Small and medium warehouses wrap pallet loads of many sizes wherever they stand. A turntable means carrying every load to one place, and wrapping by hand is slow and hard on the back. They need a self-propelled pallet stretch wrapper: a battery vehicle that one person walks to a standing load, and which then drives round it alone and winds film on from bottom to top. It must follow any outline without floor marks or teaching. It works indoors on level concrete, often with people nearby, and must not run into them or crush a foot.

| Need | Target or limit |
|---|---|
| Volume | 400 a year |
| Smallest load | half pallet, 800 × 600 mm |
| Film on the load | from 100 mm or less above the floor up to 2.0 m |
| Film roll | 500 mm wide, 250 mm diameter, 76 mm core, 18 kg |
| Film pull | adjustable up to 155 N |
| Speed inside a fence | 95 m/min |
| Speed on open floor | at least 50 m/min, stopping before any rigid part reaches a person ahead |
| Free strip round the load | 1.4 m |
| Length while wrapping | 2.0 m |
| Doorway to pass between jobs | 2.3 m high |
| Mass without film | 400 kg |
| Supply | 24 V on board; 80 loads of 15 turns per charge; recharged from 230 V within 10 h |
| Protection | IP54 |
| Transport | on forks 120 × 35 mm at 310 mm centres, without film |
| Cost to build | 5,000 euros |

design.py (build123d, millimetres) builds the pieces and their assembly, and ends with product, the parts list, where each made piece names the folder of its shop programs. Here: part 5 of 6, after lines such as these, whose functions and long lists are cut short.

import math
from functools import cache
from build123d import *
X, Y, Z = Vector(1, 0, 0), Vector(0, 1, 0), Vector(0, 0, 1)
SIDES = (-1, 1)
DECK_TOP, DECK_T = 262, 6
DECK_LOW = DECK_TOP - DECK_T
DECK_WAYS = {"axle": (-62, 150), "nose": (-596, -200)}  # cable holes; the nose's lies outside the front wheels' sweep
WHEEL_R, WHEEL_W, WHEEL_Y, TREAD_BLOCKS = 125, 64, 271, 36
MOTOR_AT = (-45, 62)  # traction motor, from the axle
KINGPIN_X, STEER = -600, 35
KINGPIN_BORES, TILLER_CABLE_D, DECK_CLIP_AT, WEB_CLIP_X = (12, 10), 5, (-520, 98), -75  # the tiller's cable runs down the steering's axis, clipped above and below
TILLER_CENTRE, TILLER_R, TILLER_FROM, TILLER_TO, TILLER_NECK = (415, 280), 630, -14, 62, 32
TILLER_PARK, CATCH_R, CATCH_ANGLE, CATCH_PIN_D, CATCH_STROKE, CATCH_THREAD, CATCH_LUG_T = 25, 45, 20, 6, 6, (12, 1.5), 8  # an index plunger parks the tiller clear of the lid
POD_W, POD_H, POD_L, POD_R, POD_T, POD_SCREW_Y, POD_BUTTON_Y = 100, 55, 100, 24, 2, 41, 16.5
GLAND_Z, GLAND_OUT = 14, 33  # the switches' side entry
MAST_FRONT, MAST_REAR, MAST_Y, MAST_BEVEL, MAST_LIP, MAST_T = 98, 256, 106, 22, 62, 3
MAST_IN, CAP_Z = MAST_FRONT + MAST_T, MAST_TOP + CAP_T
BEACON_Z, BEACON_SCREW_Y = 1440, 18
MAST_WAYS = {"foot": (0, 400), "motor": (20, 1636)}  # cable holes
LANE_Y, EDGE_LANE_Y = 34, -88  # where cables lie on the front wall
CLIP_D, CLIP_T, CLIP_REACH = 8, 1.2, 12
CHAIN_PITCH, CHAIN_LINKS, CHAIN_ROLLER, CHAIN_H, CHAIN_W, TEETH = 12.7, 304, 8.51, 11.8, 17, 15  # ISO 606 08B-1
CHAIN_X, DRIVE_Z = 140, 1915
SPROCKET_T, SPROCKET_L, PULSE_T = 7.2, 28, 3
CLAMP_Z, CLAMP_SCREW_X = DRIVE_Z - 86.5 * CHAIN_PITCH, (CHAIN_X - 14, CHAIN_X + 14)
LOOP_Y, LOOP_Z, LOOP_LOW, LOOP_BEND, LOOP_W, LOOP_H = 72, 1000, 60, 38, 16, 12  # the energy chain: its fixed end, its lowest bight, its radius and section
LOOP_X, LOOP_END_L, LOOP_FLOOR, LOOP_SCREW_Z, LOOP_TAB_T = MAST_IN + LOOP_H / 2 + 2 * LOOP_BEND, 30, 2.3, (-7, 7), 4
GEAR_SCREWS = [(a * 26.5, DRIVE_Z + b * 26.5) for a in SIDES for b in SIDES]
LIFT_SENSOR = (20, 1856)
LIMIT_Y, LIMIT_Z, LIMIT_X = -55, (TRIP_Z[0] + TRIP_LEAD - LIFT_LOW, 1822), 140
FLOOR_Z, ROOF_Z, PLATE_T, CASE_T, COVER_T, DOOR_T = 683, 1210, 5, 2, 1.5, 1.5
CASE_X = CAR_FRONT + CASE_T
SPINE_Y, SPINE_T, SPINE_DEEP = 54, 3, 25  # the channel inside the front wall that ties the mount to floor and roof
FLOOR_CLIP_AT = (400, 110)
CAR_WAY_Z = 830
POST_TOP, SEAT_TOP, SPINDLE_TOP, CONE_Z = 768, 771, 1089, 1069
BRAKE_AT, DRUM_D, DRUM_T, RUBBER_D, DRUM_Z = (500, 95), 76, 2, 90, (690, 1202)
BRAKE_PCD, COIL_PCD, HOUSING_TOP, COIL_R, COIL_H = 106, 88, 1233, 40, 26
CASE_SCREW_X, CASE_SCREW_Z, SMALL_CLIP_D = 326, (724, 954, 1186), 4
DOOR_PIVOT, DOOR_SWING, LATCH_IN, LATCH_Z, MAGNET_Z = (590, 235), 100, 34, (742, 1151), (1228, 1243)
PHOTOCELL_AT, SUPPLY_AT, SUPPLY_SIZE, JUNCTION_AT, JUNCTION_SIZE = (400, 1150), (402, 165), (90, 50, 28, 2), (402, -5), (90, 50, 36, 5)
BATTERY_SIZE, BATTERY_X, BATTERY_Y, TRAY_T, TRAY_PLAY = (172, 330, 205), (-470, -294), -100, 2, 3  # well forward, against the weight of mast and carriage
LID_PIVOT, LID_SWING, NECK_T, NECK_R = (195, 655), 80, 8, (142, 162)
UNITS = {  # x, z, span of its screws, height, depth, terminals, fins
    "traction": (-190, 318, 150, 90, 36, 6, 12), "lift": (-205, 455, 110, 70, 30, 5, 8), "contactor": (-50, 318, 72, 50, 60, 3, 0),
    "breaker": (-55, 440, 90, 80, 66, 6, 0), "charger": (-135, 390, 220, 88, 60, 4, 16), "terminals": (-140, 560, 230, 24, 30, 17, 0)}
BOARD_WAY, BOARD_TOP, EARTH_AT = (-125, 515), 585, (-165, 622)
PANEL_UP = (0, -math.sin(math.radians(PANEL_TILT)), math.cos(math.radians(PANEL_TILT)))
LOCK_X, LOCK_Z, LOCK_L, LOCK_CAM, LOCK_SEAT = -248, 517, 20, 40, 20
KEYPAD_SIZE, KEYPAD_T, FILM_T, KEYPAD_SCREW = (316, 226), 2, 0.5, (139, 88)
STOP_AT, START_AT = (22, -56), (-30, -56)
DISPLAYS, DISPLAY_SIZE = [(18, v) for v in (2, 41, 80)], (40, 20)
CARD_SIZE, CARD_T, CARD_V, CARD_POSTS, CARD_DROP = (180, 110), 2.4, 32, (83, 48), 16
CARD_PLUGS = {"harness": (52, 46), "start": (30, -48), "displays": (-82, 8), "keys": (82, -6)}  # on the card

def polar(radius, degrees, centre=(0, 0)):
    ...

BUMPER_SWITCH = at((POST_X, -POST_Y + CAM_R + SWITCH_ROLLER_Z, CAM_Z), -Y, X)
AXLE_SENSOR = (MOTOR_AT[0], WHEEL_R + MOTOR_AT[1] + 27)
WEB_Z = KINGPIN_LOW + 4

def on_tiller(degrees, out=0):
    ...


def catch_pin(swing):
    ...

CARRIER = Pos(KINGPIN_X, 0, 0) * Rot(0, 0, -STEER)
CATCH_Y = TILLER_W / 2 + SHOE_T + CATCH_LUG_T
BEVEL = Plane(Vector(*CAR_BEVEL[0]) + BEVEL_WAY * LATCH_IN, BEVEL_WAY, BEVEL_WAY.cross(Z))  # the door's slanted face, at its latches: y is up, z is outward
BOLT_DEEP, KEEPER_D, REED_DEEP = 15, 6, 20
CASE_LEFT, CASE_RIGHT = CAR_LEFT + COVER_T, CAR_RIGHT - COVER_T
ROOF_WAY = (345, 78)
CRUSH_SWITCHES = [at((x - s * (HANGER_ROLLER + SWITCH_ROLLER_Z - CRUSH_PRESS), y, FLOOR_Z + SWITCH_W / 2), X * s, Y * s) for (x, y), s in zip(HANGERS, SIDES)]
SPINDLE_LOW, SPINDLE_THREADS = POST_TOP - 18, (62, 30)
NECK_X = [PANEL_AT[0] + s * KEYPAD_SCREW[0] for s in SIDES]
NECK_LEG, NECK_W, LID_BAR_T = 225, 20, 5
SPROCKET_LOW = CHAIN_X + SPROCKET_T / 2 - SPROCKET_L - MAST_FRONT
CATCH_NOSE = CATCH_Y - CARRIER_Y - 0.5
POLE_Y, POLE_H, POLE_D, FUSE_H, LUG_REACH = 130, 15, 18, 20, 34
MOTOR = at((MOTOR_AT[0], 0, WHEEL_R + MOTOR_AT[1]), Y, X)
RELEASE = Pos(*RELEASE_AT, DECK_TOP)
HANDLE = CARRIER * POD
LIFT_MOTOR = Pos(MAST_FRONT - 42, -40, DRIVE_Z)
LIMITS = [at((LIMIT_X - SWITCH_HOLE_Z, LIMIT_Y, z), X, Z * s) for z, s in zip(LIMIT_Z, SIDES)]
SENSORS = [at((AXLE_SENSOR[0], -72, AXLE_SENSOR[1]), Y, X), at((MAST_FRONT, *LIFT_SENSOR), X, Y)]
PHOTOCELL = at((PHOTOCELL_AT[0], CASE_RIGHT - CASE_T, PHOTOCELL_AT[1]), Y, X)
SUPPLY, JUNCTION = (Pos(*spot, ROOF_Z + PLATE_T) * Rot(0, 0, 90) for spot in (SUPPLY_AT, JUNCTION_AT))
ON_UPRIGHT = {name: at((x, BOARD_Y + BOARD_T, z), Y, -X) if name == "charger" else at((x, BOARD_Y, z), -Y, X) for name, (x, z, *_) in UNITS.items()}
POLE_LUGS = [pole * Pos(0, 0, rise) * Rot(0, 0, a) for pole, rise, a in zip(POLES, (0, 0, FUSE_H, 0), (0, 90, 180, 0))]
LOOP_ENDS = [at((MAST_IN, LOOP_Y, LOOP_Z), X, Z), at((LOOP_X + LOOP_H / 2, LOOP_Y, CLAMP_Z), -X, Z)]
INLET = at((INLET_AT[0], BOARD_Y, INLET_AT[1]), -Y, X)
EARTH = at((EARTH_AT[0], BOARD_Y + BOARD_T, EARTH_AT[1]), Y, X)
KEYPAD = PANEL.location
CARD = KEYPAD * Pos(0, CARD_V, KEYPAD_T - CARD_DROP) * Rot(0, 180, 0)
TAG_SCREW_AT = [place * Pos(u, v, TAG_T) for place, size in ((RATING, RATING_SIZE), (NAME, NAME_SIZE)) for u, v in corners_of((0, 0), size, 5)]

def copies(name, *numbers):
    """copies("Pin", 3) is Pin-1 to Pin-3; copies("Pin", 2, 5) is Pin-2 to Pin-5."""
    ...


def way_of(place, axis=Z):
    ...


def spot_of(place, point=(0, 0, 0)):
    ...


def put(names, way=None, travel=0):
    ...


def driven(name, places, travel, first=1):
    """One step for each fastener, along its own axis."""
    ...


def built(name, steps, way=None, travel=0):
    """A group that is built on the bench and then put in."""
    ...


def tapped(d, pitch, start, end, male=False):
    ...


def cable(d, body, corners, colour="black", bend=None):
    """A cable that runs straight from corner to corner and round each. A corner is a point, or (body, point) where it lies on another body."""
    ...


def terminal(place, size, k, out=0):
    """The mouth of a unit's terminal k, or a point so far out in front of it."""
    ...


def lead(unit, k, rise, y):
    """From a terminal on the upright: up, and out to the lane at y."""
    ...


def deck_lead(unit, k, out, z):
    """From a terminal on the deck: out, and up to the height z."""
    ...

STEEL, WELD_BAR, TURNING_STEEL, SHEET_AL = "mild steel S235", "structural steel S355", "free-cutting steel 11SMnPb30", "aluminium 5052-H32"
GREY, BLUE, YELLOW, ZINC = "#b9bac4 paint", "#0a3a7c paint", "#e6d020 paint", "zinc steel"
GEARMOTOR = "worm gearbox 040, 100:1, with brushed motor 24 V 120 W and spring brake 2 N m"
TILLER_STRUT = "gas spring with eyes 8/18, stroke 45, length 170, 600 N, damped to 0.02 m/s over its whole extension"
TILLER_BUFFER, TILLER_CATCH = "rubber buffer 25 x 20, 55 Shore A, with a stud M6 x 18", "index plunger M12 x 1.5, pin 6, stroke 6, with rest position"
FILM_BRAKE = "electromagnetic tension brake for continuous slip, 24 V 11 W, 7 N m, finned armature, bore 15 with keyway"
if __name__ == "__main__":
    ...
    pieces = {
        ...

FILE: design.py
        "Arm cap": {"folder": "arm_cap", "material": STEEL, "finish": GREY},
        "Arm bolt": {"bought": "ISO4017 M8x50"},
        "Arm washer": {"bought": "ISO7089 M8"},
        "Arm sleeve": {"bought": "spacer sleeve 14 x 8.4 x 37", "material": "steel", "finish": ZINC},
        "Feeler clamp screw": {"bought": "ISO4017 M10x35"},
        "Feeler pin": {"folder": "feeler_pin", "material": "hardened shaft steel", "finish": "blackened steel"},
        "Collar": {"bought": "shaft collar DIN 705 A 25", "material": "steel", "finish": "blackened steel", "grams": 90, "threads": [tapped(8, 1.25, (20, 0, 8), (12.5, 0, 8))]},
        "Collar screw": {"bought": "ISO4026 M8x8"},
        "Feeler rim": {"bought": "pneumatic wheel 4.00-4, 300 x 100, ball bearings, bore 25", "material": "steel", "finish": "light grey paint", "grams": 800},
        "Feeler tyre": {"bought": "pneumatic wheel 4.00-4, 300 x 100, ball bearings, bore 25", "material": "rubber", "finish": "#2b2b2d rubber", "grams": 1100},
        "Feeler sleeve": {"bought": "pneumatic wheel 4.00-4, 300 x 100, ball bearings, bore 25", "material": "steel", "finish": "steel", "grams": 140},
        "Tiller": {"folder": "tiller", "material": STEEL, "finish": GREY},
        "Tiller shoe": {"folder": "tiller_shoe", "material": STEEL, "finish": GREY},
        "Catch lug": {"folder": "catch_lug", "material": STEEL, "finish": GREY, "threads": [tapped(*CATCH_THREAD, (catch_pin(0)[0], CATCH_Y, catch_pin(0)[1]), (catch_pin(0)[0], CATCH_Y - CATCH_LUG_T, catch_pin(0)[1]))]},
        "Catch body": {"bought": TILLER_CATCH, "material": "steel", "finish": "blackened steel", "grams": 20, "threads": [tapped(*CATCH_THREAD, (0, 0, -CATCH_NOSE), (0, 0, 0), True)]},
        "Catch pin": {"bought": TILLER_CATCH, "material": "steel", "finish": "black plastic", "grams": 15},
        "Pod base": {"folder": "pod_base", "material": STEEL, "finish": GREY},
        "Pod": {"folder": "pod", "material": STEEL, "finish": GREY},
        "Pod face": {"folder": "pod_face", "material": STEEL, "finish": GREY},
        "Pod pillar": {"folder": "pod_pillar", "material": STEEL, "finish": GREY},
        "Handle loop": {"folder": "handle_loop", "material": STEEL, "finish": GREY},
        "Pod screw": {"bought": "ISO7380 M4x10", "finish": ZINC},
        "Tiller bolt": {"bought": "ISO4017 M10x70"},
        "Tiller nut": {"bought": "ISO7040 M10"},
        "Gas spring tube": {"bought": TILLER_STRUT, "material": "steel", "finish": "black paint", "grams": 85},
        "Gas spring rod": {"bought": TILLER_STRUT, "material": "steel", "finish": "chrome", "grams": 45},
        "Strut foot bolt": {"bought": "ISO4017 M8x60"},
        "Strut foot nut": {"bought": "ISO7040 M8"},
        "Strut foot spacer": {"bought": "spacer sleeve 12 x 8.2 x 16.5", "material": "steel", "finish": ZINC},
        "Strut head bolt": {"bought": "ISO4017 M8x70"},
        "Strut head nut": {"bought": "ISO7040 M8"},
        "Strut head spacer": {"bought": "spacer sleeve 12 x 8.2 x 22", "material": "steel", "finish": ZINC},
        "Button barrel": {"bought": "flush push button for a 22 mm hole, spring return, 1 NO, 24 V 3 A", "material": "PA6", "finish": "black plastic", "grams": 12, "threads": [tapped(22, 1.5, (0, 0, -14), (0, 0, 0), True)]},
        "Travel cap": {"bought": "flush push button for a 22 mm hole, spring return, 1 NO, 24 V 3 A", "material": "PC", "finish": "white plastic", "grams": 3},
        "Start cap": {"bought": "flush push button for a 22 mm hole, spring return, 1 NO, 24 V 3 A", "material": "PC", "finish": "#1c9c7c plastic", "grams": 3},
        "Stop barrel": {"bought": "mushroom emergency stop for a 22 mm hole, turn to release, 2 NC, 24 V 3 A", "material": "PA6", "finish": "black plastic", "grams": 14, "threads": [tapped(22, 1.5, (0, 0, -14), (0, 0, 0), True)]},
        "Stop mushroom": {"bought": "mushroom emergency stop for a 22 mm hole, turn to release, 2 NC, 24 V 3 A", "material": "PA6", "finish": "#e03030 plastic", "grams": 14},
        "Button nut": {"bought": "fixing ring M22 x 1.5", "material": "PA6", "finish": "grey plastic", "grams": 3, "threads": [tapped(22, 1.5, (0, 0, 0), (0, 0, 6))]},
        "Button contacts": {"bought": "flush push button for a 22 mm hole, spring return, 1 NO, 24 V 3 A", "material": "PA6", "finish": "grey plastic", "grams": 19},
        "Stop contacts": {"bought": "mushroom emergency stop for a 22 mm hole, turn to release, 2 NC, 24 V 3 A", "material": "PA6", "finish": "grey plastic", "grams": 28},
        "Bumper band": {"folder": "bumper_band", "material": "PP", "finish": "#1d1e22 plastic"},
        "Bumper leaf": {"folder": "bumper_leaf", "material": STEEL, "finish": ZINC},
        "Clamp strip": {"folder": "clamp_strip", "material": STEEL, "finish": ZINC},
        "Cam pin": {"folder": "cam_pin", "material": STEEL, "finish": ZINC},
        "Bumper pin": {"folder": "bumper_pin", "material": STEEL, "finish": ZINC},
        "Band screw": {"bought": "ISO7380 M5x14", "finish": ZINC},
        "Left foot": {"folder": "left_foot", "material": STEEL, "finish": ZINC},
        "Right foot": {"folder": "right_foot", "material": STEEL, "finish": ZINC},
        "Foot screw": {"bought": "ISO7380 M6x16", "finish": ZINC},
        "Foot nut": {"bought": "ISO7040 M6"},
        "Bumper cam": {"folder": "bumper_cam", "material": STEEL, "finish": ZINC},
        "Cam cross pin": {"bought": "spring pin ISO 8752 4 x 24", "material": "spring steel", "finish": "blackened steel"},

        "Limit switch": {"bought": "limit switch EN 50047, roller plunger, side cable entry, 2 NC with positive opening, 24 V 3 A", "material": "PA6", "finish": "black plastic", "grams": 60},
        "Switch plunger": {"bought": "limit switch EN 50047, roller plunger, side cable entry, 2 NC with positive opening, 24 V 3 A", "material": "steel", "finish": "steel", "grams": 10},
        "Bumper switch screw": {"bought": "ISO4762 M4x35"},
        "Mast cap": {"folder": "mast_cap", "material": WELD_BAR, "finish": BLUE},
        "Mast": {"folder": "mast", "material": STEEL, "finish": BLUE},
        "Left strip": {"folder": "left_strip", "material": STEEL, "finish": BLUE},
        "Right strip": {"folder": "right_strip", "material": STEEL, "finish": BLUE},
        "Hood": {"folder": "hood", "material": STEEL, "finish": BLUE},
        "Hood top": {"folder": "hood_top", "material": STEEL, "finish": BLUE},
        "Tension lug": {"folder": "tension_lug", "material": STEEL, "finish": BLUE},
        "Chain guard": {"folder": "chain_guard", "material": STEEL, "finish": BLUE},
        "Track": {"folder": "track", "material": STEEL, "finish": BLUE},
        "Hood chin": {"folder": "hood_chin", "material": STEEL, "finish": BLUE},
        "Hood bar": {"folder": "hood_bar", "material": STEEL, "finish": BLUE},
        "Buffer pad": {"folder": "buffer_pad", "material": "rubber NBR", "finish": "black rubber"},
        "Eye bolt": {"bought": "eye bolt DIN580 M10, 230 kg, steel C15E, zinc-plated", "material": "steel", "finish": ZINC, "grams": 110, "threads": [tapped(10, 1.5, (0, 0, -17), (0, 0, 0), True)]},
        "Eye nut": {"bought": "ISO4032 M10"},
        "Mast bolt": {"bought": "ISO4762 M10x16"},
        "Mast washer": {"bought": "ISO7089 M10"},
        "Strip screw": {"bought": "ISO7380 M4x6", "finish": ZINC},
        "Hood screw": {"bought": "ISO7380 M5x10", "finish": ZINC},
        "Lift reducer": {"bought": GEARMOTOR, "material": "aluminium", "finish": "aluminium", "grams": 1900, "threads": [tapped(6, 1, (0, y, z - DRIVE_Z), (-13, y, z - DRIVE_Z)) for y, z in GEAR_SCREWS]},
        "Lift motor": {"bought": GEARMOTOR, "material": "steel", "finish": "black paint", "grams": 2700},
        "Lift brake": {"bought": GEARMOTOR, "material": "steel", "finish": ZINC, "grams": 900},
        "Lift shaft": {"bought": GEARMOTOR, "material": "steel", "finish": "steel", "grams": 800, "threads": [tapped(8, 1.25, (0, 0, SPROCKET_LOW + SPROCKET_L - 0.5), (0, 0, SPROCKET_LOW + SPROCKET_L - 20.5))]},
        "Gear screw": {"bought": "ISO7380 M6x14", "finish": ZINC},
        "Lift key": {"bought": "parallel key DIN6885 A 6 x 6 x 25", "material": "steel C45", "finish": "steel"},
        "Lift pulse wheel": {"folder": "lift_pulse_wheel", "material": STEEL, "finish": ZINC},
        "Drive sprocket": {"bought": "hub sprocket for 08B chain, z 15, finished bore 20 H7 with keyway", "material": "steel C45", "finish": "steel", "grams": 341},
        "Sprocket washer": {"bought": "large washer ISO 7093 M8", "material": "steel", "finish": ZINC},
        "Sprocket screw": {"bought": "ISO4762 M8x16"},
        "Idler sprocket": {"bought": "idler sprocket 08B-1, 15 teeth, with ball bearing, bore 12", "material": "steel C45", "finish": "steel", "grams": 170},
        "Idler ring": {"bought": "idler sprocket 08B-1, 15 teeth, with ball bearing, bore 12", "material": "steel", "finish": "steel", "grams": 40},
        "Idler spacer": {"bought": "spacer sleeve 20 x 12.5 x 15", "material": "steel", "finish": ZINC},
        "Idler screw": {"bought": "ISO4762 M12x45"},
        "Tensioner": {"folder": "tensioner", "material": STEEL, "finish": ZINC},
        "Tensioner screw": {"bought": "ISO4762 M8x35"},
        "Tensioner washer": {"bought": "heavy washer DIN 7349, 8.4 x 21 x 4", "material": "steel", "finish": ZINC},
        "Weld nut": {"bought": "weld nut DIN 929 M8", "material": "mild steel S235", "finish": "steel", "threads": [tapped(8, 1.25, (0, 0, -0.9), (0, 0, 6.5))]},
        "Tension screw": {"bought": "ISO4026 M8x45"},
        "Tension nut": {"bought": "ISO4032 M8"},
        "Chain": {"bought": f"roller chain 08B-1, simplex, {CHAIN_LINKS} pitches", "material": "steel", "finish": "grey steel", "grams": 2700},
        "Switch bar": {"folder": "switch_bar", "material": "aluminium 6061-T6", "finish": "aluminium"},
        "Limit screw": {"bought": "ISO7380 M4x40", "finish": ZINC},
        "Bar screw": {"bought": "ISO7380 M5x16", "finish": "blackened steel"},
        "Beacon": {"bought": "flashing LED beacon 24 V 2 W, red", "material": "PC", "finish": "#d02018 plastic", "grams": 70, "threads": [tapped(4, 0.7, (s * BEACON_SCREW_Y, 0, 0), (s * BEACON_SCREW_Y, 0, 10)) for s in SIDES]},
        "Beacon screw": {"bought": "ISO7380 M4x12", "finish": ZINC},
        "Trolley plate": {"folder": "trolley_plate", "material": STEEL, "finish": YELLOW},
        "Carriage mount": {"folder": "carriage_mount", "material": STEEL, "finish": YELLOW},
        "Arm gusset": {"folder": "arm_gusset", "material": STEEL, "finish": YELLOW},
        "Chain lug": {"folder": "chain_lug", "material": STEEL, "finish": YELLOW},
        "Loop tab": {"folder": "loop_tab", "material": STEEL, "finish": YELLOW},
        "Trip cam": {"folder": "trip_cam", "material": STEEL, "finish": YELLOW},
        "Carriage floor": {"folder": "carriage_floor", "material": STEEL, "finish": YELLOW},
        "Carriage roof": {"folder": "carriage_roof", "material": STEEL, "finish": YELLOW},
        "Carriage case": {"folder": "carriage_case", "material": STEEL, "finish": YELLOW},
        "Carriage spine": {"folder": "carriage_spine", "material": STEEL, "finish": YELLOW},
        "Carriage cover": {"folder": "carriage_cover", "material": STEEL, "finish": YELLOW},
        "Trolley axle": {"folder": "trolley_axle", "material": WELD_BAR, "finish": YELLOW},
        "Trolley arm": {"folder": "trolley_arm", "material": STEEL, "finish": YELLOW},
        "Guide wheel": {"folder": "guide_wheel", "material": "acetal (POM)", "finish": "white plastic"},
        "Wheel bearing inner ring": {"bought": "BEARING 6202"},
        "Wheel bearing outer ring": {"bought": "BEARING 6202"},
        "Wheel shim": {"bought": "shim ring 15 x 21 x 2, steel, DIN 988", "material": "steel", "finish": "steel"},
        "Chain comb": {"folder": "chain_comb", "material": WELD_BAR, "finish": YELLOW},
        "Chain clamp": {"folder": "chain_clamp", "material": STEEL, "finish": ZINC},
        "Clamp screw": {"bought": "ISO4762 M5x25"},
        "Mount screw": {"bought": "ISO4762 M6x16"},
        "Mount washer": {"bought": "ISO7089 M6"},
        "Cover screw": {"bought": "ISO7380 M5x8", "finish": ZINC},
        "Clinch nut": {"bought": "CLINCH M5"},
        "Cable clip": {"bought": "nylon P-clip 8 mm, 10 wide, M4, black", "material": "PA6", "finish": "black plastic", "grams": 0.75},
        "Clip screw": {"bought": "ISO7380 M4x6", "finish": ZINC},
        "Loop end": {"bought": "end bracket for an energy chain 16 x 12, R 38, with strain relief", "material": "PA6", "finish": "black plastic", "grams": 3},
        "Loop screw": {"bought": "ISO10642 M3x6"},
        "Case clip": {"bought": "black nylon loop clamp for a 4 mm cable, 10 wide, hole 4.4 at 12 from the cable", "material": "PA6", "finish": "black plastic", "grams": 0.5},
        "Floor clip screw": {"bought": "ISO7380 M4x6", "finish": ZINC},
        "Case screw": {"bought": "ISO7380 M4x10", "finish": ZINC},
        "Case nut": {"bought": "ISO4032 M4"},
        "Roll post": {"folder": "roll_post", "material": WELD_BAR, "finish": YELLOW, "threads": [tapped(10, 1.5, (0, 0, POST_TOP), (0, 0, POST_TOP - 22))]},
        "Drag disc": {"folder": "drag_disc", "material": "felt", "finish": "dark grey felt"},
        "Roll seat": {"folder": "roll_seat", "material": "acetal (POM)", "finish": "black plastic"},
        "Core clip": {"folder": "core_clip", "material": "spring steel", "finish": "steel", "flexible": True},
        "Core clip screw": {"bought": "ISO7380 M4x10", "finish": ZINC},
        "Seat washer": {"bought": "large washer ISO 7093 M10", "material": "steel", "finish": ZINC},
        "Drag spring": {"folder": "drag_spring", "material": "spring steel", "finish": "steel"},
        "Spindle nut": {"bought": "knurled nut M10, 28 x 12, with nylon locking insert", "material": "steel", "finish": ZINC, "grams": 40, "threads": [tapped(10, 1.5, (0, 0, 0), (0, 0, 12))]},
        "Spindle": {"folder": "spindle", "material": "alloy steel 42CrMo4", "finish": YELLOW, "threads": [tapped(10, 1.5, (0, 0, 0), (0, 0, SPINDLE_THREADS[0]), True), tapped(10, 1.5, (0, 0, SPINDLE_TOP - SPINDLE_LOW), (0, 0, SPINDLE_TOP - SPINDLE_LOW - SPINDLE_THREADS[1]), True)]},
        "Cone nut": {"bought": "ISO4035 M10"},
        "Roll cone": {"folder": "roll_cone", "material": "acetal (POM)", "finish": "black plastic", "threads": [tapped(10, 1.5, (0, 0, CONE_Z), (0, 0, CONE_Z + 23))]},
        "Film core": {"bought": "stretch film roll 500 mm, 23 um, on a 76 mm core", "material": "card", "finish": "#cbbfae plastic", "grams": 750, "prop": True},
        "Film": {"bought": "stretch film roll 500 mm, 23 um, on a 76 mm core", "material": "LDPE", "finish": "#f4f4f6 plastic", "grams": 5200, "prop": True},
        "Crush plate": {"folder": "crush_plate", "material": SHEET_AL, "finish": YELLOW},
        "Plate hanger": {"folder": "plate_hanger", "material": TURNING_STEEL, "finish": ZINC},
        "Hanger screw": {"bought": "ISO10642 M4x12", "finish": ZINC},
        "Crush switch screw": {"bought": "ISO4762 M4x35"},
        "Guide rod": {"folder": "guide_rod", "material": TURNING_STEEL, "finish": ZINC},
        "Guide tube": {"folder": "guide_tube", "material": "aluminium 6063-T6", "finish": "aluminium"},
        "Guide bearing inner ring": {"bought": "BEARING 688"},
        "Guide bearing outer ring": {"bought": "BEARING 688"},
        "Guide spacer": {"bought": "spacer sleeve 10 x 8.2 x 6", "material": "steel", "finish": ZINC},
        "Guide screw": {"bought": "ISO7380 M5x16", "finish": ZINC},
        "Drum tube": {"folder": "drum_tube", "material": STEEL, "finish": "steel"},
        "Drum rubber": {"folder": "drum_rubber", "material": "rubber NBR", "finish": "dark grey rubber"},
        "Drum foot": {"folder": "drum_foot", "material": WELD_BAR, "finish": "steel"},
        "Drum head": {"folder": "drum_head", "material": WELD_BAR, "finish": "steel"},
        "Drum stub": {"folder": "drum_stub", "material": TURNING_STEEL, "finish": ZINC},
        "Stub screw": {"bought": "ISO7380 M8x20", "finish": ZINC},
        "Stub shim": {"bought": "shim ring 8 x 14 x 1, steel, DIN 988", "material": "steel", "finish": "steel"},
        "Foot bearing inner ring": {"bought": "BEARING 6202"},
        "Foot bearing outer ring": {"bought": "BEARING 6202"},
        "Head bearing inner ring": {"bought": "BEARING 6203"},
        "Head bearing outer ring": {"bought": "BEARING 6203"},
        "Brake housing": {"folder": "brake_housing", "material": "aluminium 6061-T6", "finish": "aluminium"},
        "Housing screw": {"bought": "ISO4762 M5x25"},
        "Brake coil": {"bought": FILM_BRAKE, "material": "steel", "finish": ZINC, "grams": 800},
        "Brake armature": {"bought": FILM_BRAKE, "material": "steel", "finish": "blackened steel", "grams": 350},
        "Coil screw": {"bought": "ISO4762 M4x12"},
        "Brake key": {"bought": "parallel key DIN6885 A 5 x 5 x 16", "material": "steel C45", "finish": "steel"},
        "Brake spring": {"folder": "brake_spring", "material": "spring steel", "finish": "steel"},
        "Brake washer": {"bought": "large washer ISO 7093 M6", "material": "steel", "finish": ZINC},
        "Brake screw": {"bought": "ISO7380 M6x12", "finish": ZINC},
        "Brake supply": {"bought": "brake current controller 24 V 1 A, potted, IP65", "material": "ABS", "finish": "light grey plastic", "grams": 90},
        "Junction box": {"bought": "junction box, 5 keyed sockets, 24 V 4 A, IP65", "material": "ABS", "finish": "light grey plastic", "grams": 110},
        "Door switch": {"bought": "coded magnetic safety switch 24 V, 2 NC", "material": "PBT-GF30", "finish": "red plastic", "grams": 20},
        "Roof screw": {"bought": "ISO7380 M4x10", "finish": ZINC},
        "Photocell": {"bought": "diffuse photocell M18, 24 V PNP, 1 m range", "material": "PBT-GF30", "finish": "black plastic", "grams": 40, "threads": [tapped(18, 1, (0, 0, 10), (0, 0, 0), True)]},
        "Photocell nut": {"bought": "sensor nut M18 x 1", "material": "PA6", "finish": "black plastic", "grams": 2, "threads": [tapped(18, 1, (0, 0, 0), (0, 0, 4))]},
        "Door": {"folder": "door", "material": STEEL, "finish": YELLOW},
        "Door lug": {"folder": "door_lug", "material": STEEL, "finish": YELLOW},
        "Door pin": {"bought": "ISO2338 8x20"},
        "Keeper pin": {"bought": "ISO2338 6x12"},
        "Latch case": {"bought": "flush slide latch 32 x 96, sprung bolt, snap-in", "material": "PA6", "finish": "#26262a plastic", "grams": 35},
        "Latch bolt": {"bought": "flush slide latch 32 x 96, sprung bolt, snap-in", "material": "PA6", "finish": "#303034 plastic", "grams": 30},
        "Door magnet": {"bought": "coded magnet for a safety switch", "material": "PBT-GF30", "finish": "black plastic", "grams": 12, "threads": [tapped(4, 0.7, (0, z, -DOOR_T), (0, z, -DOOR_T - 6.5)) for z in MAGNET_Z]},
        "Magnet screw": {"bought": "ISO7380 M4x8", "finish": ZINC},
        "Battery": {"bought": "gel battery 12 V 110 Ah, 330 x 172 x 220, M8 poles", "material": "PP", "finish": "dark grey plastic", "grams": 32500, "threads": [tapped(8, 1.25, (0, s * POLE_Y, BATTERY_SIZE[2] + POLE_H), (0, s * POLE_Y, BATTERY_SIZE[2] + 1)) for s in SIDES]},
        "Battery fuse": {"bought": "battery terminal fuse 100 A, 58 V, for an M8 bolt, with insulating bush", "material": "PA6", "finish": "black plastic", "grams": 20},
        "Pole lug": {"bought": "cable lug M8 for 16 mm2, crimped", "material": "copper", "finish": "tin", "grams": 14},
        "Pole bolt": {"bought": "ISO4017 M8x12"},
        "Fuse bolt": {"bought": "ISO4017 M8x35"},
        "Pole boot": {"bought": "rubber terminal boot for an 18 mm battery pole", "material": "rubber", "finish": "black rubber", "flexible": True},
        "Battery bar": {"folder": "battery_bar", "material": STEEL, "finish": ZINC},
        "Tie rod": {"bought": "ROD M6x225"},
        "Tie nut": {"bought": "ISO7040 M6"},
        "Traction driver": {"bought": "brushed DC motor controller 24 V 70 A, with an enable input for each direction", "material": "aluminium", "finish": "black paint", "grams": 900},
        "Lift driver": {"bought": "brushed DC motor controller 24 V, current limit 10 A, with an enable input for each direction", "material": "aluminium", "finish": "black paint", "grams": 400},
        "Contactor": {"bought": "DC safety contactor 80 A, coil 24 V, mirror contact", "material": "PA6", "finish": "black plastic", "grams": 450},
        "Safety relay": {"bought": "configurable safety relay 24 V, two-channel inputs, speed monitor, monitored outputs 2 A", "material": "PC", "finish": "#e6d020 plastic", "grams": 250},
        "Breaker": {"bought": "main switch with circuit breakers DC 63 A, 16 A, 10 A and 6 A", "material": "PA6", "finish": "light grey plastic", "grams": 350},
        "Charger": {"bought": "on-board gel battery charger 230 V to 24 V 12 A, potted, with drive interlock", "material": "aluminium", "finish": "aluminium", "grams": 2200},
        "Terminal strip": {"bought": "plug-in terminal strip, 17 keyed sockets, 24 V 10 A", "material": "PA6", "finish": "grey plastic", "grams": 120},
        "Unit screw": {"bought": "ISO7380 M5x8", "finish": ZINC},
        "Mains inlet": {"bought": "IEC appliance inlet C14, 10 A, with fuse, screwed, 4.8 mm tabs", "material": "PA6", "finish": "black plastic", "grams": 18},
        "Inlet screw": {"bought": "ISO10642 M3x8"},
        "Earth screw": {"bought": "ISO7380 M5x16", "finish": ZINC},
        "Earth nut": {"bought": "ISO4032 M5"},
        "Earth tag": {"bought": "ring terminal M5 for 1.5 mm2, crimped", "material": "copper", "finish": "tin", "grams": 1},
        "Body": {"folder": "body", "material": "ABS", "finish": "#0a3f8c plastic"},
        "Body screw": {"bought": "ISO7380 M6x14", "finish": ZINC},
        "Body washer": {"bought": "ISO7089 M6"},
        "Striker": {"folder": "striker", "material": STEEL, "finish": ZINC},
        "Striker screw": {"bought": "ISO7380 M4x10", "finish": ZINC},
        "Striker nut": {"bought": "ISO4032 M4"},
        "Mast grommet": {"bought": "rubber grommet for a 45 mm hole, 45 x 36, 3 mm panel", "material": "rubber", "finish": "black rubber", "flexible": True},
        "Deck grommet": {"bought": "rubber grommet for a 40 mm hole, 40 x 32, 6 mm panel", "material": "rubber", "finish": "black rubber", "flexible": True},
        "Upright grommet": {"bought": "rubber grommet for a 30 mm hole, 30 x 24, 5 mm panel", "material": "rubber", "finish": "black rubber", "flexible": True},
        "Trolley grommet": {"bought": "rubber grommet for a 30 mm hole, 30 x 24, 8 mm panel", "material": "rubber", "finish": "black rubber", "flexible": True},
        "Case grommet": {"bought": "rubber grommet for a 30 mm hole, 30 x 24, 8 mm panel", "material": "rubber", "finish": "black rubber", "flexible": True},
        "Roof grommet": {"bought": "rubber grommet for a 30 mm hole, 30 x 24, 5 mm panel", "material": "rubber", "finish": "black rubber", "flexible": True},
        "Lid": {"folder": "lid", "material": "ABS", "finish": "#f2e326 plastic"},
        "Lid bar": {"folder": "lid_bar", "material": STEEL, "finish": GREY},
        "Swan neck": {"folder": "swan_neck", "material": STEEL, "finish": GREY},
        "Lid bolt": {"bought": "ISO4762 M8x25"},
        "Lid nut": {"bought": "ISO7040 M8"},
        "Lid stop": {"bought": "ISO4762 M5x6"},
        "Lid stay tube": {"bought": "gas spring with eyes 6/15, stroke 60, length 185, 300 N", "material": "steel", "finish": "black paint", "grams": 53},
        "Lid stay rod": {"bought": "gas spring with eyes 6/15, stroke 60, length 185, 300 N", "material": "steel", "finish": "chrome", "grams": 27},
        "Stay foot bolt": {"bought": "ISO4017 M6x35"},
        "Stay head bolt": {"bought": "ISO4017 M6x20"},
        "Stay nut": {"bought": "ISO4032 M6"},
        "Stay spacer": {"bought": "spacer sleeve 12 x 6.2 x 8.5", "material": "steel", "finish": ZINC},
        "Stay lock nut": {"bought": "ISO7040 M6"},
        "Keypad plate": {"folder": "keypad_plate", "material": SHEET_AL, "finish": "aluminium"},
        "Membrane": {"bought": "membrane keypad, 23 embossed keys, self-adhesive", "material": "PET", "finish": "#4f92dc plastic", "grams": 45},
        "Keypad screw": {"bought": "ISO7380 M5x12", "finish": ZINC},
        "Display": {"bought": "LED display module, 3 digits, 5 V, two-wire bus, self-adhesive flange", "material": "PC", "finish": "#b01c38 plastic", "grams": 10},
        "Card standoff": {"bought": "STANDOFF M3x16"},
        "Control card": {"folder": "control_card", "material": "FR4", "finish": "green"},
        "Card screw": {"bought": "ISO7380 M3x8", "finish": ZINC},
        "Lock barrel": {"bought": "cam lock 19 x 20, cam 40, keyed alike", "material": "zinc", "finish": "chrome", "grams": 18, "threads": [tapped(19, 1, (0, 0, -LOCK_L), (0, 0, 0), True)]},
        "Lock nut": {"bought": "cam lock 19 x 20, cam 40, keyed alike", "material": "steel", "finish": ZINC, "grams": 3, "threads": [tapped(19, 1, (0, 0, 0), (0, 0, 3))]},
        "Lock plug": {"bought": "cam lock 19 x 20, cam 40, keyed alike", "material": "zinc", "finish": ZINC, "grams": 23},
    }

    bodies = {
        "frame": ["Deck-1"],
        "armature": ["Armature-1", "Axle pulse wheel-1", "Pulse washer-1", "Pulse screw-1"],
        "brake release": ["Release lever-1"],
        "left wheel": ["Left half shaft-1", "Wheel key-1", "Rear disc-1", "Rear tyre-1", "Hub washer-1", "Hub nut-1"],
        "right wheel": ["Right half shaft-1", "Wheel key-2", "Rear disc-2", "Rear tyre-2", "Hub washer-2", "Hub nut-2"],
        "carrier": [*copies("Carrier cheek", 2), "Carrier web-1", "Yoke-1", "Yoke rib-1", "Kingpin-1", "Steering pin-1", "Tiller stop-1", "Front axle-1", *copies("Kingpin bearing inner ring", 2),
            "Kingpin spacer-1", "Kingpin washer-1", "Kingpin nut-1", *copies("Front sleeve", 2), *copies("Axle washer", 2), *copies("Axle screw", 2), "Feeler arm-1", "Arm cap-1",
            *copies("Arm bolt", 3), *copies("Arm washer", 3), *copies("Arm sleeve", 3), "Feeler clamp screw-1", "Feeler pin-1", *copies("Collar", 2), *copies("Collar screw", 2),
            "Feeler sleeve-1", "Strut foot bolt-1", "Strut foot nut-1", *copies("Strut foot spacer", 2), "Buffer plate-1", "Tiller buffer-1", "Buffer stud-1", "Tiller clip-2", "Tiller clip screw-2"],
        "left front wheel": ["Front centre-1", "Front tyre-1", "Front races-1"],
        "right front wheel": ["Front centre-2", "Front tyre-2", "Front races-2"],
        "feeler": ["Feeler rim-1", "Feeler tyre-1"],
        "tiller": ["Tiller-1", *copies("Tiller shoe", 2), "Pod base-1", "Pod-1", "Pod face-1", *copies("Pod pillar", 2), *copies("Handle loop", 2), *copies("Pod screw", 2), "Tiller bolt-1",
            "Tiller nut-1", "Strut head bolt-1", "Strut head nut-1", *copies("Strut head spacer", 2), "Button barrel-1", "Button barrel-2", *copies("Travel cap", 2), "Button nut-1",
            "Button nut-2", "Button contacts-1", "Button contacts-2", "Catch lug-1", "Catch body-1"],
        "tiller catch": ["Catch pin-1"],
        "strut tube": ["Gas spring tube-1"],
        "stay tube": ["Lid stay tube-1"],
        "strut rod": ["Gas spring rod-1"],
        "stay rod": ["Lid stay rod-1"],
        "lid": ["Button barrel-3", "Start cap-1", "Stop barrel-1", "Stop mushroom-1", "Button nut-3", "Button nut-4", "Button contacts-3", "Stop contacts-1", "Lid-1", *copies("Lid bar", 2),
            *copies("Swan neck", 2), "Stay head bolt-1", "Stay nut-2", "Keypad plate-1", "Membrane-1", *copies("Keypad screw", 4), *copies("Display", 3), *copies("Card standoff", 4),
            "Control card-1", *copies("Card screw", 4), "Lock barrel-1", "Lock nut-1"],
        "bumper post": ["Bumper leaf-1", "Clamp strip-1", "Cam pin-1", "Band screw-1", "Band screw-2", "Band screw-3", "Band screw-4", "Bumper cam-1", "Cam cross pin-1"],
        "bumper plunger": ["Switch plunger-1"],
        "bottom plunger": ["Switch plunger-2"],
        "top plunger": ["Switch plunger-3"],
        "lift shaft": ["Lift shaft-1", "Lift key-1", "Lift pulse wheel-1", "Drive sprocket-1", "Sprocket washer-1", "Sprocket screw-1"],
        "idler": ["Idler sprocket-1"],
        "carriage": ["Trolley plate-1", "Carriage mount-1", "Arm gusset-1", "Carriage spine-1", "Chain lug-1", "Loop tab-1", "Trip cam-1", "Carriage floor-1", "Carriage roof-1", "Carriage case-1", "Carriage cover-1",
            *copies("Trolley axle", 2), *copies("Trolley arm", 2), "Chain comb-1", "Chain clamp-1", *copies("Clamp screw", 2), *copies("Mount screw", 6), *copies("Mount washer", 6), *copies("Cover screw", 2),
            *copies("Clinch nut", 2), *copies("Wheel bearing inner ring", 4), *copies("Wheel shim", 4), "Loop end-2", *copies("Loop screw", 3, 4), *copies("Case clip", 4), "Floor clip screw-1", *copies("Case screw", 3),
            *copies("Case nut", 3), "Roll post-1", "Drag disc-1", "Seat washer-1", "Drag spring-1", "Spindle nut-1", "Spindle-1", "Cone nut-1", "Roll cone-1",
            *copies("Limit switch", 4, 5), *copies("Crush switch screw", 4), *copies("Guide rod", 4), *copies("Guide bearing inner ring", 8), *copies("Guide spacer", 8), *copies("Guide screw", 8), "Drum stub-1", "Stub screw-1",
            "Stub shim-1", "Foot bearing inner ring-1", "Head bearing outer ring-1", "Brake housing-1", *copies("Housing screw", 4), "Brake coil-1", *copies("Coil screw", 4),
            "Brake supply-1", "Junction box-1", "Door switch-1", *copies("Roof screw", 6), "Photocell-1", "Photocell nut-1", *copies("Door pin", 4), *copies("Keeper pin", 2), "Trolley grommet-1",
            "Case grommet-1", "Roof grommet-1"],
        **{f"guide wheel {k}": [f"Guide wheel-{k}", f"Wheel bearing outer ring-{k}"] for k in (1, 2, 3, 4)},
        "crush plate": ["Crush plate-1", *copies("Plate hanger", 4), *copies("Hanger screw", 4)],
        **{f"crush plunger {k}": [f"Switch plunger-{k + 3}"] for k in (1, 2)},
        "film roll": ["Roll seat-1", "Core clip-1", *copies("Core clip screw", 2), "Film core-1", "Film-1"],
        **{f"guide roller {k}": [f"Guide tube-{k}", *copies("Guide bearing outer ring", 2 * k - 1, 2 * k)] for k in (1, 2, 3, 4)},
        "brake roller": ["Drum tube-1", "Drum rubber-1", "Drum foot-1", "Drum head-1", "Foot bearing outer ring-1", "Head bearing inner ring-1", "Brake armature-1", "Brake key-1", "Brake spring-1", "Brake washer-1", "Brake screw-1"],
        "door": ["Door-1", *copies("Door lug", 2), *copies("Latch case", 2), "Door magnet-1", *copies("Magnet screw", 2)],
        "lower latch": ["Latch bolt-1"],
        "upper latch": ["Latch bolt-2"],
        "lock": ["Lock plug-1"],
    }

    # Supply: two 12 V 110 Ah gel batteries in series give 24 V, with a 100 A fuse in their link; the charger gives 12 A through a 16 A breaker and blocks the start.
    #   230 V 2 A  fused inlet under the lid (T 4 A, its tabs under insulated receptacles) > charger, on 3 x 1 mm2; earth also to a stud on bare metal of the upright
    #   24 V 63 A  battery > breaker > two contactors in series > traction driver (70 A) > motor (26 A, 63 A peak) on 16 mm2
    #   24 V 10 A  contactors > second breaker > lift driver (limited to 10 A) > lift motor (6.5 A, 10 A peak) on 2 x 2.5 mm2
    #   24 V 6 A   breaker > terminal strip > safety relay, traction brake (1 A), lift brake (0.5 A), control card, sensors, beacon and the film brake's controller (1 A), on 0.5 and 0.75 mm2;
    #              0 V returns from the strip to battery minus on 1.5 mm2
    #   5 V 0.2 A  the card's regulator > controller, keys, displays
    # Stops: mushroom button, door switch, the crush plate's two switches in series, bumper switch and brake release each reach the safety relay on two channels, which it checks against each other.
    #   Any of them makes it disable both drivers, open both contactors and cut the coils of both spring brakes. It reads the contactors' mirror contacts before it closes them again.
    #   The coils are cut on their DC side, so the brakes bite within 0.1 s of a trip.
    #   While the crush plate is lifted it closes again for "raise" alone, and the card lifts the carriage 100 mm at once. The plate trips within 5 of its 10 mm of travel.
    #   The lift runs on 3 mm over its lowest 200, which it descends at half speed, and 5 mm above. The plate stays live at the lower limit too, and stops the machine there.
    #   The relay also counts the axle's pulses, and stops the machine above 60 m/min, which is what the bumper covers. The full 95 m/min is released by a code, for work inside a fence.
    #   While the bumper is pressed it closes again for "reverse" alone, at 0.3 m/s for as long as the button is held. With flat batteries the hand lever frees the traction brake.
    #   Each lift limit opens the lift driver's enable for its own direction with one contact, and tells the card with the other.
    # Card inputs, by the terminal strip: axle pulse sensor, height sensor, two lift limits, two travel buttons, charger, and from the relay: safe, crush plate and bumper.
    # Card outputs: speed and direction for each driver, film tension, run request to the relay, beacon.
    # Each grey cable has all the cores of its switch, sensor or coil; the black ones in the mast have those of the lift motor and of the carriage, whose junction box parts them.
    # One cable of 19 cores joins the terminal strip to the safety relay: its supply, the stops' two channels, the axle's pulses, the lift brake and the card's signals.
    axle_way, nose_way = (Vector(*DECK_WAYS[name], DECK_LOW) for name in ("axle", "nose"))
    foot_way, motor_way = (Vector(MAST_FRONT, *MAST_WAYS[name]) for name in ("foot", "motor"))
    motor_x, motor_z = MOTOR_AT[0], WHEEL_R + MOTOR_AT[1]
    wall_x, tied_x = MAST_IN + CLIP_T + CLIP_D / 2, MAST_IN + 13  # the middles of the clips, and of the thin cables that are tied in front of them
    roof_way, roof_top = Vector(*ROOF_WAY, ROOF_Z), ROOF_Z + PLATE_T

    def level(point, z):
        return Vector(point.X, point.Y, z)

    def jumper(d, start, end, colour="black"):
        """Between two terminals on the upright: each is (unit, terminal, rise, lane)."""
        return cable(d, "frame", lead(*start) + lead(*end)[::-1], colour)

    def to_mast(start, u, v, y, rise=110, x=wall_x):
        """From a lead through the mast's foot, and on to the line y at which it runs on the front wall."""
        hole = foot_way + (0, u, v)
        return [*start, level(start[-1], hole.Z + 40), Vector(-20, hole.Y + 30, hole.Z), Vector(30, hole.Y, hole.Z), hole + X * 16, Vector(max(x, wall_x + 4), y, hole.Z + rise / 2), Vector(x, y, hole.Z + rise * 1.5)]

    def on(place, *points):
        return [Vector(spot_of(place, p)) for p in points]

    def plug(name, out):
        return on(CARD, (*CARD_PLUGS[name], CARD_T), (*CARD_PLUGS[name], out))

    def supply(k, out, rise):
        mouth, corner = (terminal(SUPPLY, SUPPLY_SIZE, k, reach) for reach in (0, out))
        return [mouth, corner, level(corner, roof_top + rise)]

    def junction(k, out, rise):
        mouth, corner = (terminal(JUNCTION, JUNCTION_SIZE, k, reach) for reach in (0, out))
        return [mouth, corner, level(corner, roof_top + rise)]

    def gland(switch, out, v=0):
        """From a point so far in front of a limit switch's gland, into it."""
        return on(switch, (-GLAND_OUT - out, v, GLAND_Z), (-GLAND_OUT, v, GLAND_Z))

    def from_pole(k, out):
        return on(POLE_LUGS[k], (LUG_REACH, 0, 5), (LUG_REACH + out, 0, 5))

    def from_relay(k, end, d=4, out=16, z=335):
        """Over the deck's contactor to a lead on the upright."""
        start = deck_lead("relay", k, out, z)
        return cable(d, "frame", [*start, (start[-1].X, end[-1].Y, z), *end[::-1]], "grey")

    def down_neck(x, k):
        """Beside a swan neck, along the hinge's axis and down to the terminal strip's socket k."""
        mouth, above = lead("terminals", k, 20, 0)[:2]
        return [*((x, *polar(NECK_R[0] + 10, a, LID_PIVOT)) for a in (150, 175, 200, NECK_LEG)), (x, *LID_PIVOT), *(("frame", p) for p in ((mouth.X, *LID_PIVOT), above, mouth))]

    def from_charger(k, v):
        mouth = terminal(ON_UPRIGHT["charger"], UNITS["charger"][2:], k)
        return [mouth, level(mouth, BOARD_WAY[1] + v) + Y * 8, Vector(BOARD_WAY[0], mouth.Y + 8, BOARD_WAY[1] + v)][:2 if abs(mouth.X - BOARD_WAY[0]) < 30 else 3]

    neck_x, mains = NECK_X[0] + 16, terminal(ON_UPRIGHT["charger"], UNITS["charger"][2:], 3)
    case_lane = (CASE_SCREW_X + CLIP_REACH, CASE_LEFT + CASE_T + CLIP_T + SMALL_CLIP_D / 2)
    bumper_lead, tiller_lead, clipped = lead("terminals", 2, 18, 88), lead("terminals", 1, 18, DECK_CLIP_AT[1]), CLIP_T + TILLER_CABLE_D / 2
    floor_lane, past_spine = FLOOR_Z + CLIP_T + SMALL_CLIP_D / 2, CASE_X + CASE_T + SPINE_DEEP + 8
    crush_in, crush_out, crush_end = gland(CRUSH_SWITCHES[0], 16, 2), gland(CRUSH_SWITCHES[0], 28, -2), gland(CRUSH_SWITCHES[1], 18)
    loop = [*on(LOOP_ENDS[0], (-LOOP_END_L / 2, 0, LOOP_H / 2), (LOOP_LOW - LOOP_Z, 0, LOOP_H / 2)), (LOOP_X, LOOP_Y, LOOP_LOW), ("carriage", (LOOP_X, LOOP_Y, CLAMP_Z - LOOP_END_L / 2))]
    cables = [
        # power
        cable(8, "frame", [*from_pole(0, 25), *from_pole(2, 25)[::-1]]),
        cable(8, "frame", [*from_pole(3, 40), *lead("breaker", 0, 30, 100)[::-1]], "red"),
        cable(8, "frame", [*from_pole(1, 46), (-310, 110, 399), *lead("traction", 0, 28, 135)[::-1]]),
        cable(8, "frame", [*lead("breaker", 1, 30, 80), *deck_lead("contactor", 0, 30, 400)[::-1]], "red"),
        cable(8, "frame", [*deck_lead("contactor", 1, 43, 381), *lead("contactor", 0, 30, 122)[::-1]], "red"),
        jumper(8, ("contactor", 1, 30, 108), ("traction", 1, 28, 108), "red"),
        jumper(5, ("contactor", 1, 20, 136), ("breaker", 2, 20, 136), "red"),
        jumper(5, ("breaker", 3, 42, 140), ("lift", 1, 32, 140), "red"),
        jumper(5, ("traction", 0, 20, 152), ("lift", 0, 20, 152)),
        *(cable(8, "frame", [*lead("traction", 2 + k, 28, 140 - 12 * k), (axle_way.X - 55, 140 - 12 * k, 340), *(level(axle_way, z) + (-3, -9 * k, 0) for z in (295, motor_z + 46))], colour) for k, colour in enumerate(("red", "black"))),
        jumper(4, ("traction", 0, 16, 160), ("terminals", 14, 16, 160)),
        *(cable(4, "frame", [*from_charger(k, 8 * k - 8), *end], colour) for k, end, colour in (
            (0, [(BOARD_WAY[0], 150, 507), *lead("breaker", 5, 19, 150)[::-1]], "red"),
            (1, [(BOARD_WAY[0] - 10, 160, 515), *lead("lift", 0, 17, 160)[::-1]], "black"),
            (2, [(BOARD_WAY[0], 165, 523), *lead("terminals", 6, 16, 165)[::-1]], "grey"))),
        cable(6, "frame", [*on(INLET, (0, 3, -32), (0, 3, -52)), (mains.X, mains.Y + 20, 540), mains + Z * 30, mains]),
        cable(3, "frame", [*on(INLET, (0, 7, -32), (0, 7, -43)), *on(EARTH, (0, 36, 43), (0, 36, 6.9), (0, 17, 6.9))], "green"),
        # control
        jumper(4, ("terminals", 3, 16, 150), ("traction", 5, 16, 164), "grey"),
        jumper(4, ("terminals", 0, 16, 164), ("lift", 3, 16, 164), "grey"),
        from_relay(0, lead("terminals", 13, 28, 125), 8, 28, 360), from_relay(1, lead("contactor", 2, 16, 144)), from_relay(3, lead("traction", 4, 18, 150)), from_relay(4, lead("lift", 4, 16, 156)),
        cable(4, "frame", [*deck_lead("relay", 2, 16, 330), *deck_lead("contactor", 2, 16, 330)[::-1]], "grey"),
        cable(4, "frame", [*deck_lead("relay", 5, 16, 335), level(axle_way, 335) + (11, -40, 0), level(axle_way, 310) + (11, -2, 0), level(axle_way, 248) + (11, -2, 0), (motor_x, 218, 248), (motor_x, 218, motor_z + 43)], "grey"),
        cable(4, "frame", [*deck_lead("relay", 6, 16, 325), *on(RELEASE, (0, 40, 63), (0, 40, 10), (0, 10, 10))], "grey"),
        # the Bowden cable from the hand lever to the traction brake's yoke
        cable(5, "frame", [*on(RELEASE, (18, 0, 10), (66, 0, 10)), (-24, 60, DECK_TOP + 10), level(axle_way, 310) + (7, -50, 0), level(axle_way, 310) + (7, -11, 0), level(axle_way, 246) + (7, -11, 0), *on(MOTOR, (50, -59, 220), (50, -6, 220))]),
        jumper(4, ("terminals", 12, 16, 160), ("breaker", 4, 16, 150), "grey"),
        cable(4, "frame", [*lead("terminals", 5, 16, 116), (axle_way.X - 40, 116, 330), level(axle_way, 280) + (-12, -4, 0), level(axle_way, 246) + (-12, -4, 0), (-92, 100, 246), (-92, -130, 246),
                           (AXLE_SENSOR[0], -130, AXLE_SENSOR[1]), (AXLE_SENSOR[0], -105.5, AXLE_SENSOR[1])], "grey"),
        cable(5, "frame", [*bumper_lead, level(bumper_lead[-1], 375), (nose_way.X, bumper_lead[-1].Y, 375), level(nose_way, 375), *gland(BUMPER_SWITCH, 30)], "grey"),
        # the tiller's cable goes down the kingpin and forward between the cheeks: steering only twists it, over the 400 between its clips
        cable(TILLER_CABLE_D, "frame", [*tiller_lead, level(tiller_lead[-1], 345), (DECK_CLIP_AT[0] + 130, DECK_CLIP_AT[1], 345), *((DECK_CLIP_AT[0] + u, DECK_CLIP_AT[1], DECK_TOP + clipped) for u in (40, -30)),
                           (KINGPIN_X + 20, 60, 355), (KINGPIN_X, 0, 355),
                           *(("carrier", p) for p in on(CARRIER, (0, 0, 118), (-35, 0, 118), *((WEB_CLIP_X + u, 0, WEB_Z - clipped) for u in (18, -45)), (-145, 0, 96))),
                           *(("tiller", p) for p in on(CARRIER, *((x, 0, z) for x, z in (on_tiller(a) for a in (TILLER_FROM - 2, *range(TILLER_FROM + 4, TILLER_TO, 8)))))),
                           *(("tiller", p) for p in on(HANDLE, (0, 0, -20), (0, 0, 20), (0, POD_BUTTON_Y, POD_L - 46)))], "grey"),
        cable(2, "tiller", on(HANDLE, (8, POD_BUTTON_Y, POD_L - 46), (8, POD_BUTTON_Y, POD_L - 58), (8, -POD_BUTTON_Y, POD_L - 58), (8, -POD_BUTTON_Y, POD_L - 46)), "grey"),
        # mast: the thin cables are tied to the clipped ones
        cable(8, "frame", [*to_mast(lead("lift", 2, 28, 84), 0, 2, -LANE_Y), (wall_x, -LANE_Y, 1520), (115, -LANE_Y, motor_way.Z - 10), motor_way + (17, 4, -10), motor_way + (-32, 4, -10), *on(LIFT_MOTOR, (0, 72, -195), (0, 38.5, -195))]),
        cable(4, "frame", [*to_mast(lead("terminals", 16, 16, 108), 4, 13, 3 - LANE_Y, x=tied_x), (tied_x, 3 - LANE_Y, motor_way.Z), motor_way + (16, -10, 0), motor_way + (-20, -10, 0), *on(LIFT_MOTOR, (0, 0, -280), (0, 0, -262))], "grey"),

        cable(4, "frame", [*to_mast(lead("terminals", 11, 16, 104), 11, 6, -1 - LANE_Y, x=tied_x), (tied_x, -1 - LANE_Y, motor_way.Z + 8), motor_way + (16, 0, 8), motor_way + (-53, 0, 8), (45, *LIFT_SENSOR), *on(SENSORS[1], (0, 0, -32))], "grey"),
        cable(4, "frame", [*to_mast(lead("terminals", 10, 16, 100), -12, 9, EDGE_LANE_Y - 8), (wall_x, EDGE_LANE_Y - 8, BEACON_Z), (120, -50, BEACON_Z), (120, 0, BEACON_Z), (MAST_FRONT, 0, BEACON_Z)], "grey"),
        *(cable(5, "frame", [*to_mast(lead("terminals", 8 + k, 18, 92 + 4 * k), -11, 8 * k - 8, EDGE_LANE_Y, s * 110), (wall_x, EDGE_LANE_Y, z - s * 90), *gland(LIMITS[k], 25)], "grey")
          for k, (z, s) in enumerate(zip(LIMIT_Z, SIDES))),
        cable(LOOP_H, "frame", loop, bend=LOOP_BEND - 0.5),
        cable(7, "frame", [*to_mast(lead("terminals", 7, 28, 76), 6, -8, LANE_Y), (wall_x, LANE_Y, LOOP_Z), (wall_x, LOOP_Y - 50, LOOP_Z + 75), level(loop[0], LOOP_Z + 75),
                           *((x, LOOP_Y, z) for x, z in (polar(LOOP_BEND / math.cos(math.pi / 8), 202.5 + 45 * k, (LOOP_X - LOOP_BEND, LOOP_LOW + LOOP_BEND)) for k in range(4))),
                           *(("carriage", p) for p in ((LOOP_X, LOOP_Y, CAR_WAY_Z + 40), (LOOP_X, 0, CAR_WAY_Z + 40), (240, 0, CAR_WAY_Z + 40), (285, 0, CAR_WAY_Z), (roof_way.X, 0, CAR_WAY_Z),
                                                       level(roof_way, 920), level(roof_way, roof_top + 30), *junction(0, 28, 0)[1::-1]))]),
        # carriage
        cable(4, "carriage", [*junction(2, 16, 62), *supply(0, 16, 62)[::-1]], "grey"),
        cable(4, "carriage", [*supply(1, 14, 42), (440, 125, roof_top + 42), (440, BRAKE_AT[1], HOUSING_TOP + 14), (BRAKE_AT[0] - COIL_R, BRAKE_AT[1], HOUSING_TOP + 14)], "grey"),
        cable(4, "carriage", [*junction(1, 14, 54), (450, -20, roof_top + 54), *on(BEVEL.location, (0, roof_top + 18, -70), (0, roof_top + 18, -REED_DEEP - 7))], "grey"),
        cable(4, "carriage", [*junction(3, 36, 50), level(roof_way, roof_top + 50) - X * 9, level(roof_way, PHOTOCELL_AT[1]) - X * 9, *on(PHOTOCELL, (0, 0, -80), (0, 0, -50))], "grey"),
        cable(SMALL_CLIP_D, "carriage", [*junction(4, 16, 46), level(roof_way, roof_top + 46) + (8, -5, 0), level(roof_way, ROOF_Z - 20) + (8, -5, 0), (*case_lane, ROOF_Z - 4), (*case_lane, FLOOR_Z + 17),
                                         (past_spine, -SPINE_Y, FLOOR_Z + 17), (past_spine, crush_in[0].Y, FLOOR_Z + 17), *crush_in], "grey"),
        cable(SMALL_CLIP_D, "carriage", [*crush_out[::-1], *((FLOOR_CLIP_AT[0], FLOOR_CLIP_AT[1] + v, floor_lane) for v in (-60, 50)), (FLOOR_CLIP_AT[0], crush_end[0].Y, floor_lane), *crush_end], "grey"),
        # lid: the harness and the mushroom button's own cable follow a swan neck to the hinge's axis
        cable(8, "lid", [*plug("harness", 42), *down_neck(neck_x, 4)], "grey"),
        cable(5, "lid", [*on(KEYPAD, *((*STOP_AT, KEYPAD_T + FILM_T - deep) for deep in (48, 68))), *down_neck(neck_x + 8, 15)], "grey"),
        cable(4, "lid", [*plug("start", 46), *on(KEYPAD, (*START_AT, -62), (*START_AT, KEYPAD_T + FILM_T - 48))], "grey"),
        *(cable(2, "lid", [*plug("displays", 16), *on(KEYPAD, (104, v - 6, -30), (104, v - 6, -4), (u + DISPLAY_SIZE[0] / 2 + 4, v - 6, -4))], "grey") for u, v in DISPLAYS),
        cable(1, "lid", [*plug("keys", 14), *on(KEYPAD, (-100, CARD_V, -28), (-100, CARD_V, -8), (-48, CARD_V, -8), (-48, CARD_V, KEYPAD_T))], "grey"),
    ]

    # Screws, set screws and plain nuts get medium threadlocker where their thread is in metal. Nylon-insert nuts on pivots are run up to the face, not tightened.
    welds = {  # MIG; each weldment but the brake roller is coated afterwards
        "Deck-1": [*copies("Fork pocket", 2), "Nose plate-1", "Tub-1", *copies("Bulkhead", 2), "Left cheek-1", "Right cheek-1", "Mast foot-1", *copies("Foot gusset", 2), *copies("Body rail", 2), "Kingpin housing-1", "Spring rack-1", "Battery tray-1", "Upright-1"],
        "Nose plate-1": ["Fork pocket-1", "Kingpin housing-1"],
        "Tub-1": [*copies("Fork pocket", 2), *copies("Bulkhead", 2), "Tub floor-1", "Left cheek-1", "Right cheek-1", *copies("Bumper lug", 2)],
        "Bulkhead-2": ["Bulkhead-1", "Tub floor-1"],
        "Mast foot-1": ["Left cheek-1", "Right cheek-1", "Mast ledge-1", *copies("Foot gusset", 2)],
        "Yoke-1": [*copies("Carrier cheek", 2), "Kingpin-1", "Steering pin-1", "Yoke rib-1"],
        "Buffer plate-1": copies("Carrier cheek", 2),
        "Yoke rib-1": ["Carrier cheek-2"],
        "Carrier web-1": [*copies("Carrier cheek", 2), "Kingpin-1"],
        "Front axle-1": copies("Carrier cheek", 2),
        "Tiller stop-1": copies("Carrier cheek", 2),
        "Feeler arm-1": ["Arm cap-1"],
        "Tiller-1": [*copies("Tiller shoe", 2), "Pod base-1", *copies("Handle loop", 2)],
        "Tiller shoe-2": ["Catch lug-1"],
        "Pod base-1": [*copies("Pod pillar", 2), "Pod-1"],
        "Pod-1": copies("Handle loop", 2),
        "Cam pin-1": ["Bumper leaf-1"],
        "Bumper pin-1": ["Bumper leaf-2"],
        "Mast-1": [*copies("Track", 2), "Tension lug-1", "Chain guard-1", *copies("Weld nut", 2), "Mast cap-1"],
        "Hood-1": ["Hood top-1", "Hood chin-1", *copies("Hood bar", 2)],
        "Trolley plate-1": [*copies("Trolley axle", 2), *copies("Trolley arm", 2), "Chain lug-1", "Trip cam-1"],
        "Chain lug-1": ["Chain comb-1", "Loop tab-1"],
        "Carriage mount-1": copies("Trolley arm", 2),
        "Arm gusset-1": ["Trolley arm-2", "Carriage mount-1"],
        "Carriage spine-1": ["Carriage case-1", "Carriage floor-1", "Carriage roof-1"],
        "Carriage case-1": ["Carriage floor-1", "Carriage roof-1"],
        "Carriage floor-1": ["Roll post-1"],
        "Drum tube-1": ["Drum foot-1", "Drum head-1"],
        "Door-1": copies("Door lug", 2),
        "Swan neck-1": ["Lid bar-1"],
        "Swan neck-2": ["Lid bar-2"],
    }
    pressed = [
        *((f"Kingpin bearing outer ring-{k}", "Kingpin housing-1") for k in (1, 2)), *((f"Kingpin bearing inner ring-{k}", "Kingpin-1") for k in (1, 2)),
        ("Foot bearing outer ring-1", "Drum foot-1"), ("Foot bearing inner ring-1", "Drum stub-1"), ("Head bearing inner ring-1", "Drum head-1"), *((nut, "Carriage case-1") for nut in copies("Clinch nut", 2)),
        *((f"Guide bearing outer ring-{k}", f"Guide tube-{(k + 1) // 2}") for k in range(1, 9)), *zip(copies("Wheel bearing outer ring", 4), copies("Guide wheel", 4)),
        ("Cam cross pin-1", "Cam pin-1"), ("Cam cross pin-1", "Bumper cam-1"), *zip(copies("Pole boot", 4), ("Battery-1", "Battery-1", "Battery fuse-1", "Battery-2")),
        ("Door pin-1", "Carriage floor-1"), ("Door pin-2", "Carriage roof-1"), ("Door pin-3", "Carriage floor-1"), ("Door pin-4", "Carriage roof-1"), ("Keeper pin-1", "Carriage floor-1"), ("Keeper pin-2", "Carriage roof-1"),
        *((post, "Keypad plate-1") for post in copies("Card standoff", 4)),
    ]
    glued = [("Buffer pad-1", "Mast ledge-1"), ("Buffer pad-2", "Mast cap-1"), ("Drum rubber-1", "Drum tube-1"), ("Head bearing outer ring-1", "Brake housing-1"),
             ("Drag disc-1", "Carriage floor-1"),
             ("Membrane-1", "Keypad plate-1"), *((display, "Keypad plate-1") for display in copies("Display", 3))]

    ahead, across = Vector(*way_of(CARRIER, -X)), Vector(*way_of(CARRIER, Y))
    up_pod, up_keypad, out_door = Vector(*way_of(HANDLE)), Vector(PANEL_UP), BEVEL.z_dir

    def button(k, head, barrel, contacts, way):
        return [put([barrel, head], way, 30), put(f"Button nut-{k}", -way, 20), put(contacts, -way, 20)]

    def strut_end(name):
        return [put(copies(f"{name} spacer", 2), -Z, 40), put(f"{name} bolt-1", -across, 80), put(f"{name} nut-1", across, 20)]

    def on_floor(names, drop, y):
        """In through the carriage's open back, across to its place, and down."""
        return {"put": names, "path": [[0, 0, drop], [0, BRAKE_AT[1] - y, 0], [300, 0, 0]]}

    def roller_end(k, way):
        return [put([f"Guide bearing inner ring-{k}", f"Guide bearing outer ring-{k}"], way, 15), put(f"Guide spacer-{k}", way, 10)]

    order = [
        *built("chassis", [
            put("Deck-1"), put(copies("Fork pocket", 2), -Z, 60), *built("nose", [put("Nose plate-1"), put("Kingpin housing-1", Z, 40)], -Z, 60), put("Bulkhead-1", -Z, 60), put("Bulkhead-2", -Z, 60), put("Tub-1", -Z, 260), put("Tub floor-1", -Z, 20),
            put("Left cheek-1", -Z, 260), put("Right cheek-1", -Z, 260), put("Mast foot-1", X, 60), put("Mast ledge-1", X, 40),
            put(copies("Foot gusset", 2), Z, 40), put(copies("Body rail", 2), Z, 40), put("Spring rack-1", Z, 20), put("Battery tray-1", Z, 40), put("Upright-1", Z, 40), put(copies("Bumper lug", 2), -X, 80)]),
        put("Tiller clip-1", Z, 10), put("Tiller clip screw-1", Z, 15), put(copies("Deck grommet", 2), Z, 10), put("Upright grommet-1", -Y, 10), put("Buffer pad-1", Z, 20), put("Rating plate-1", -Y, 10), *driven("Plate screw", TAG_SCREW_AT[:4], 10),
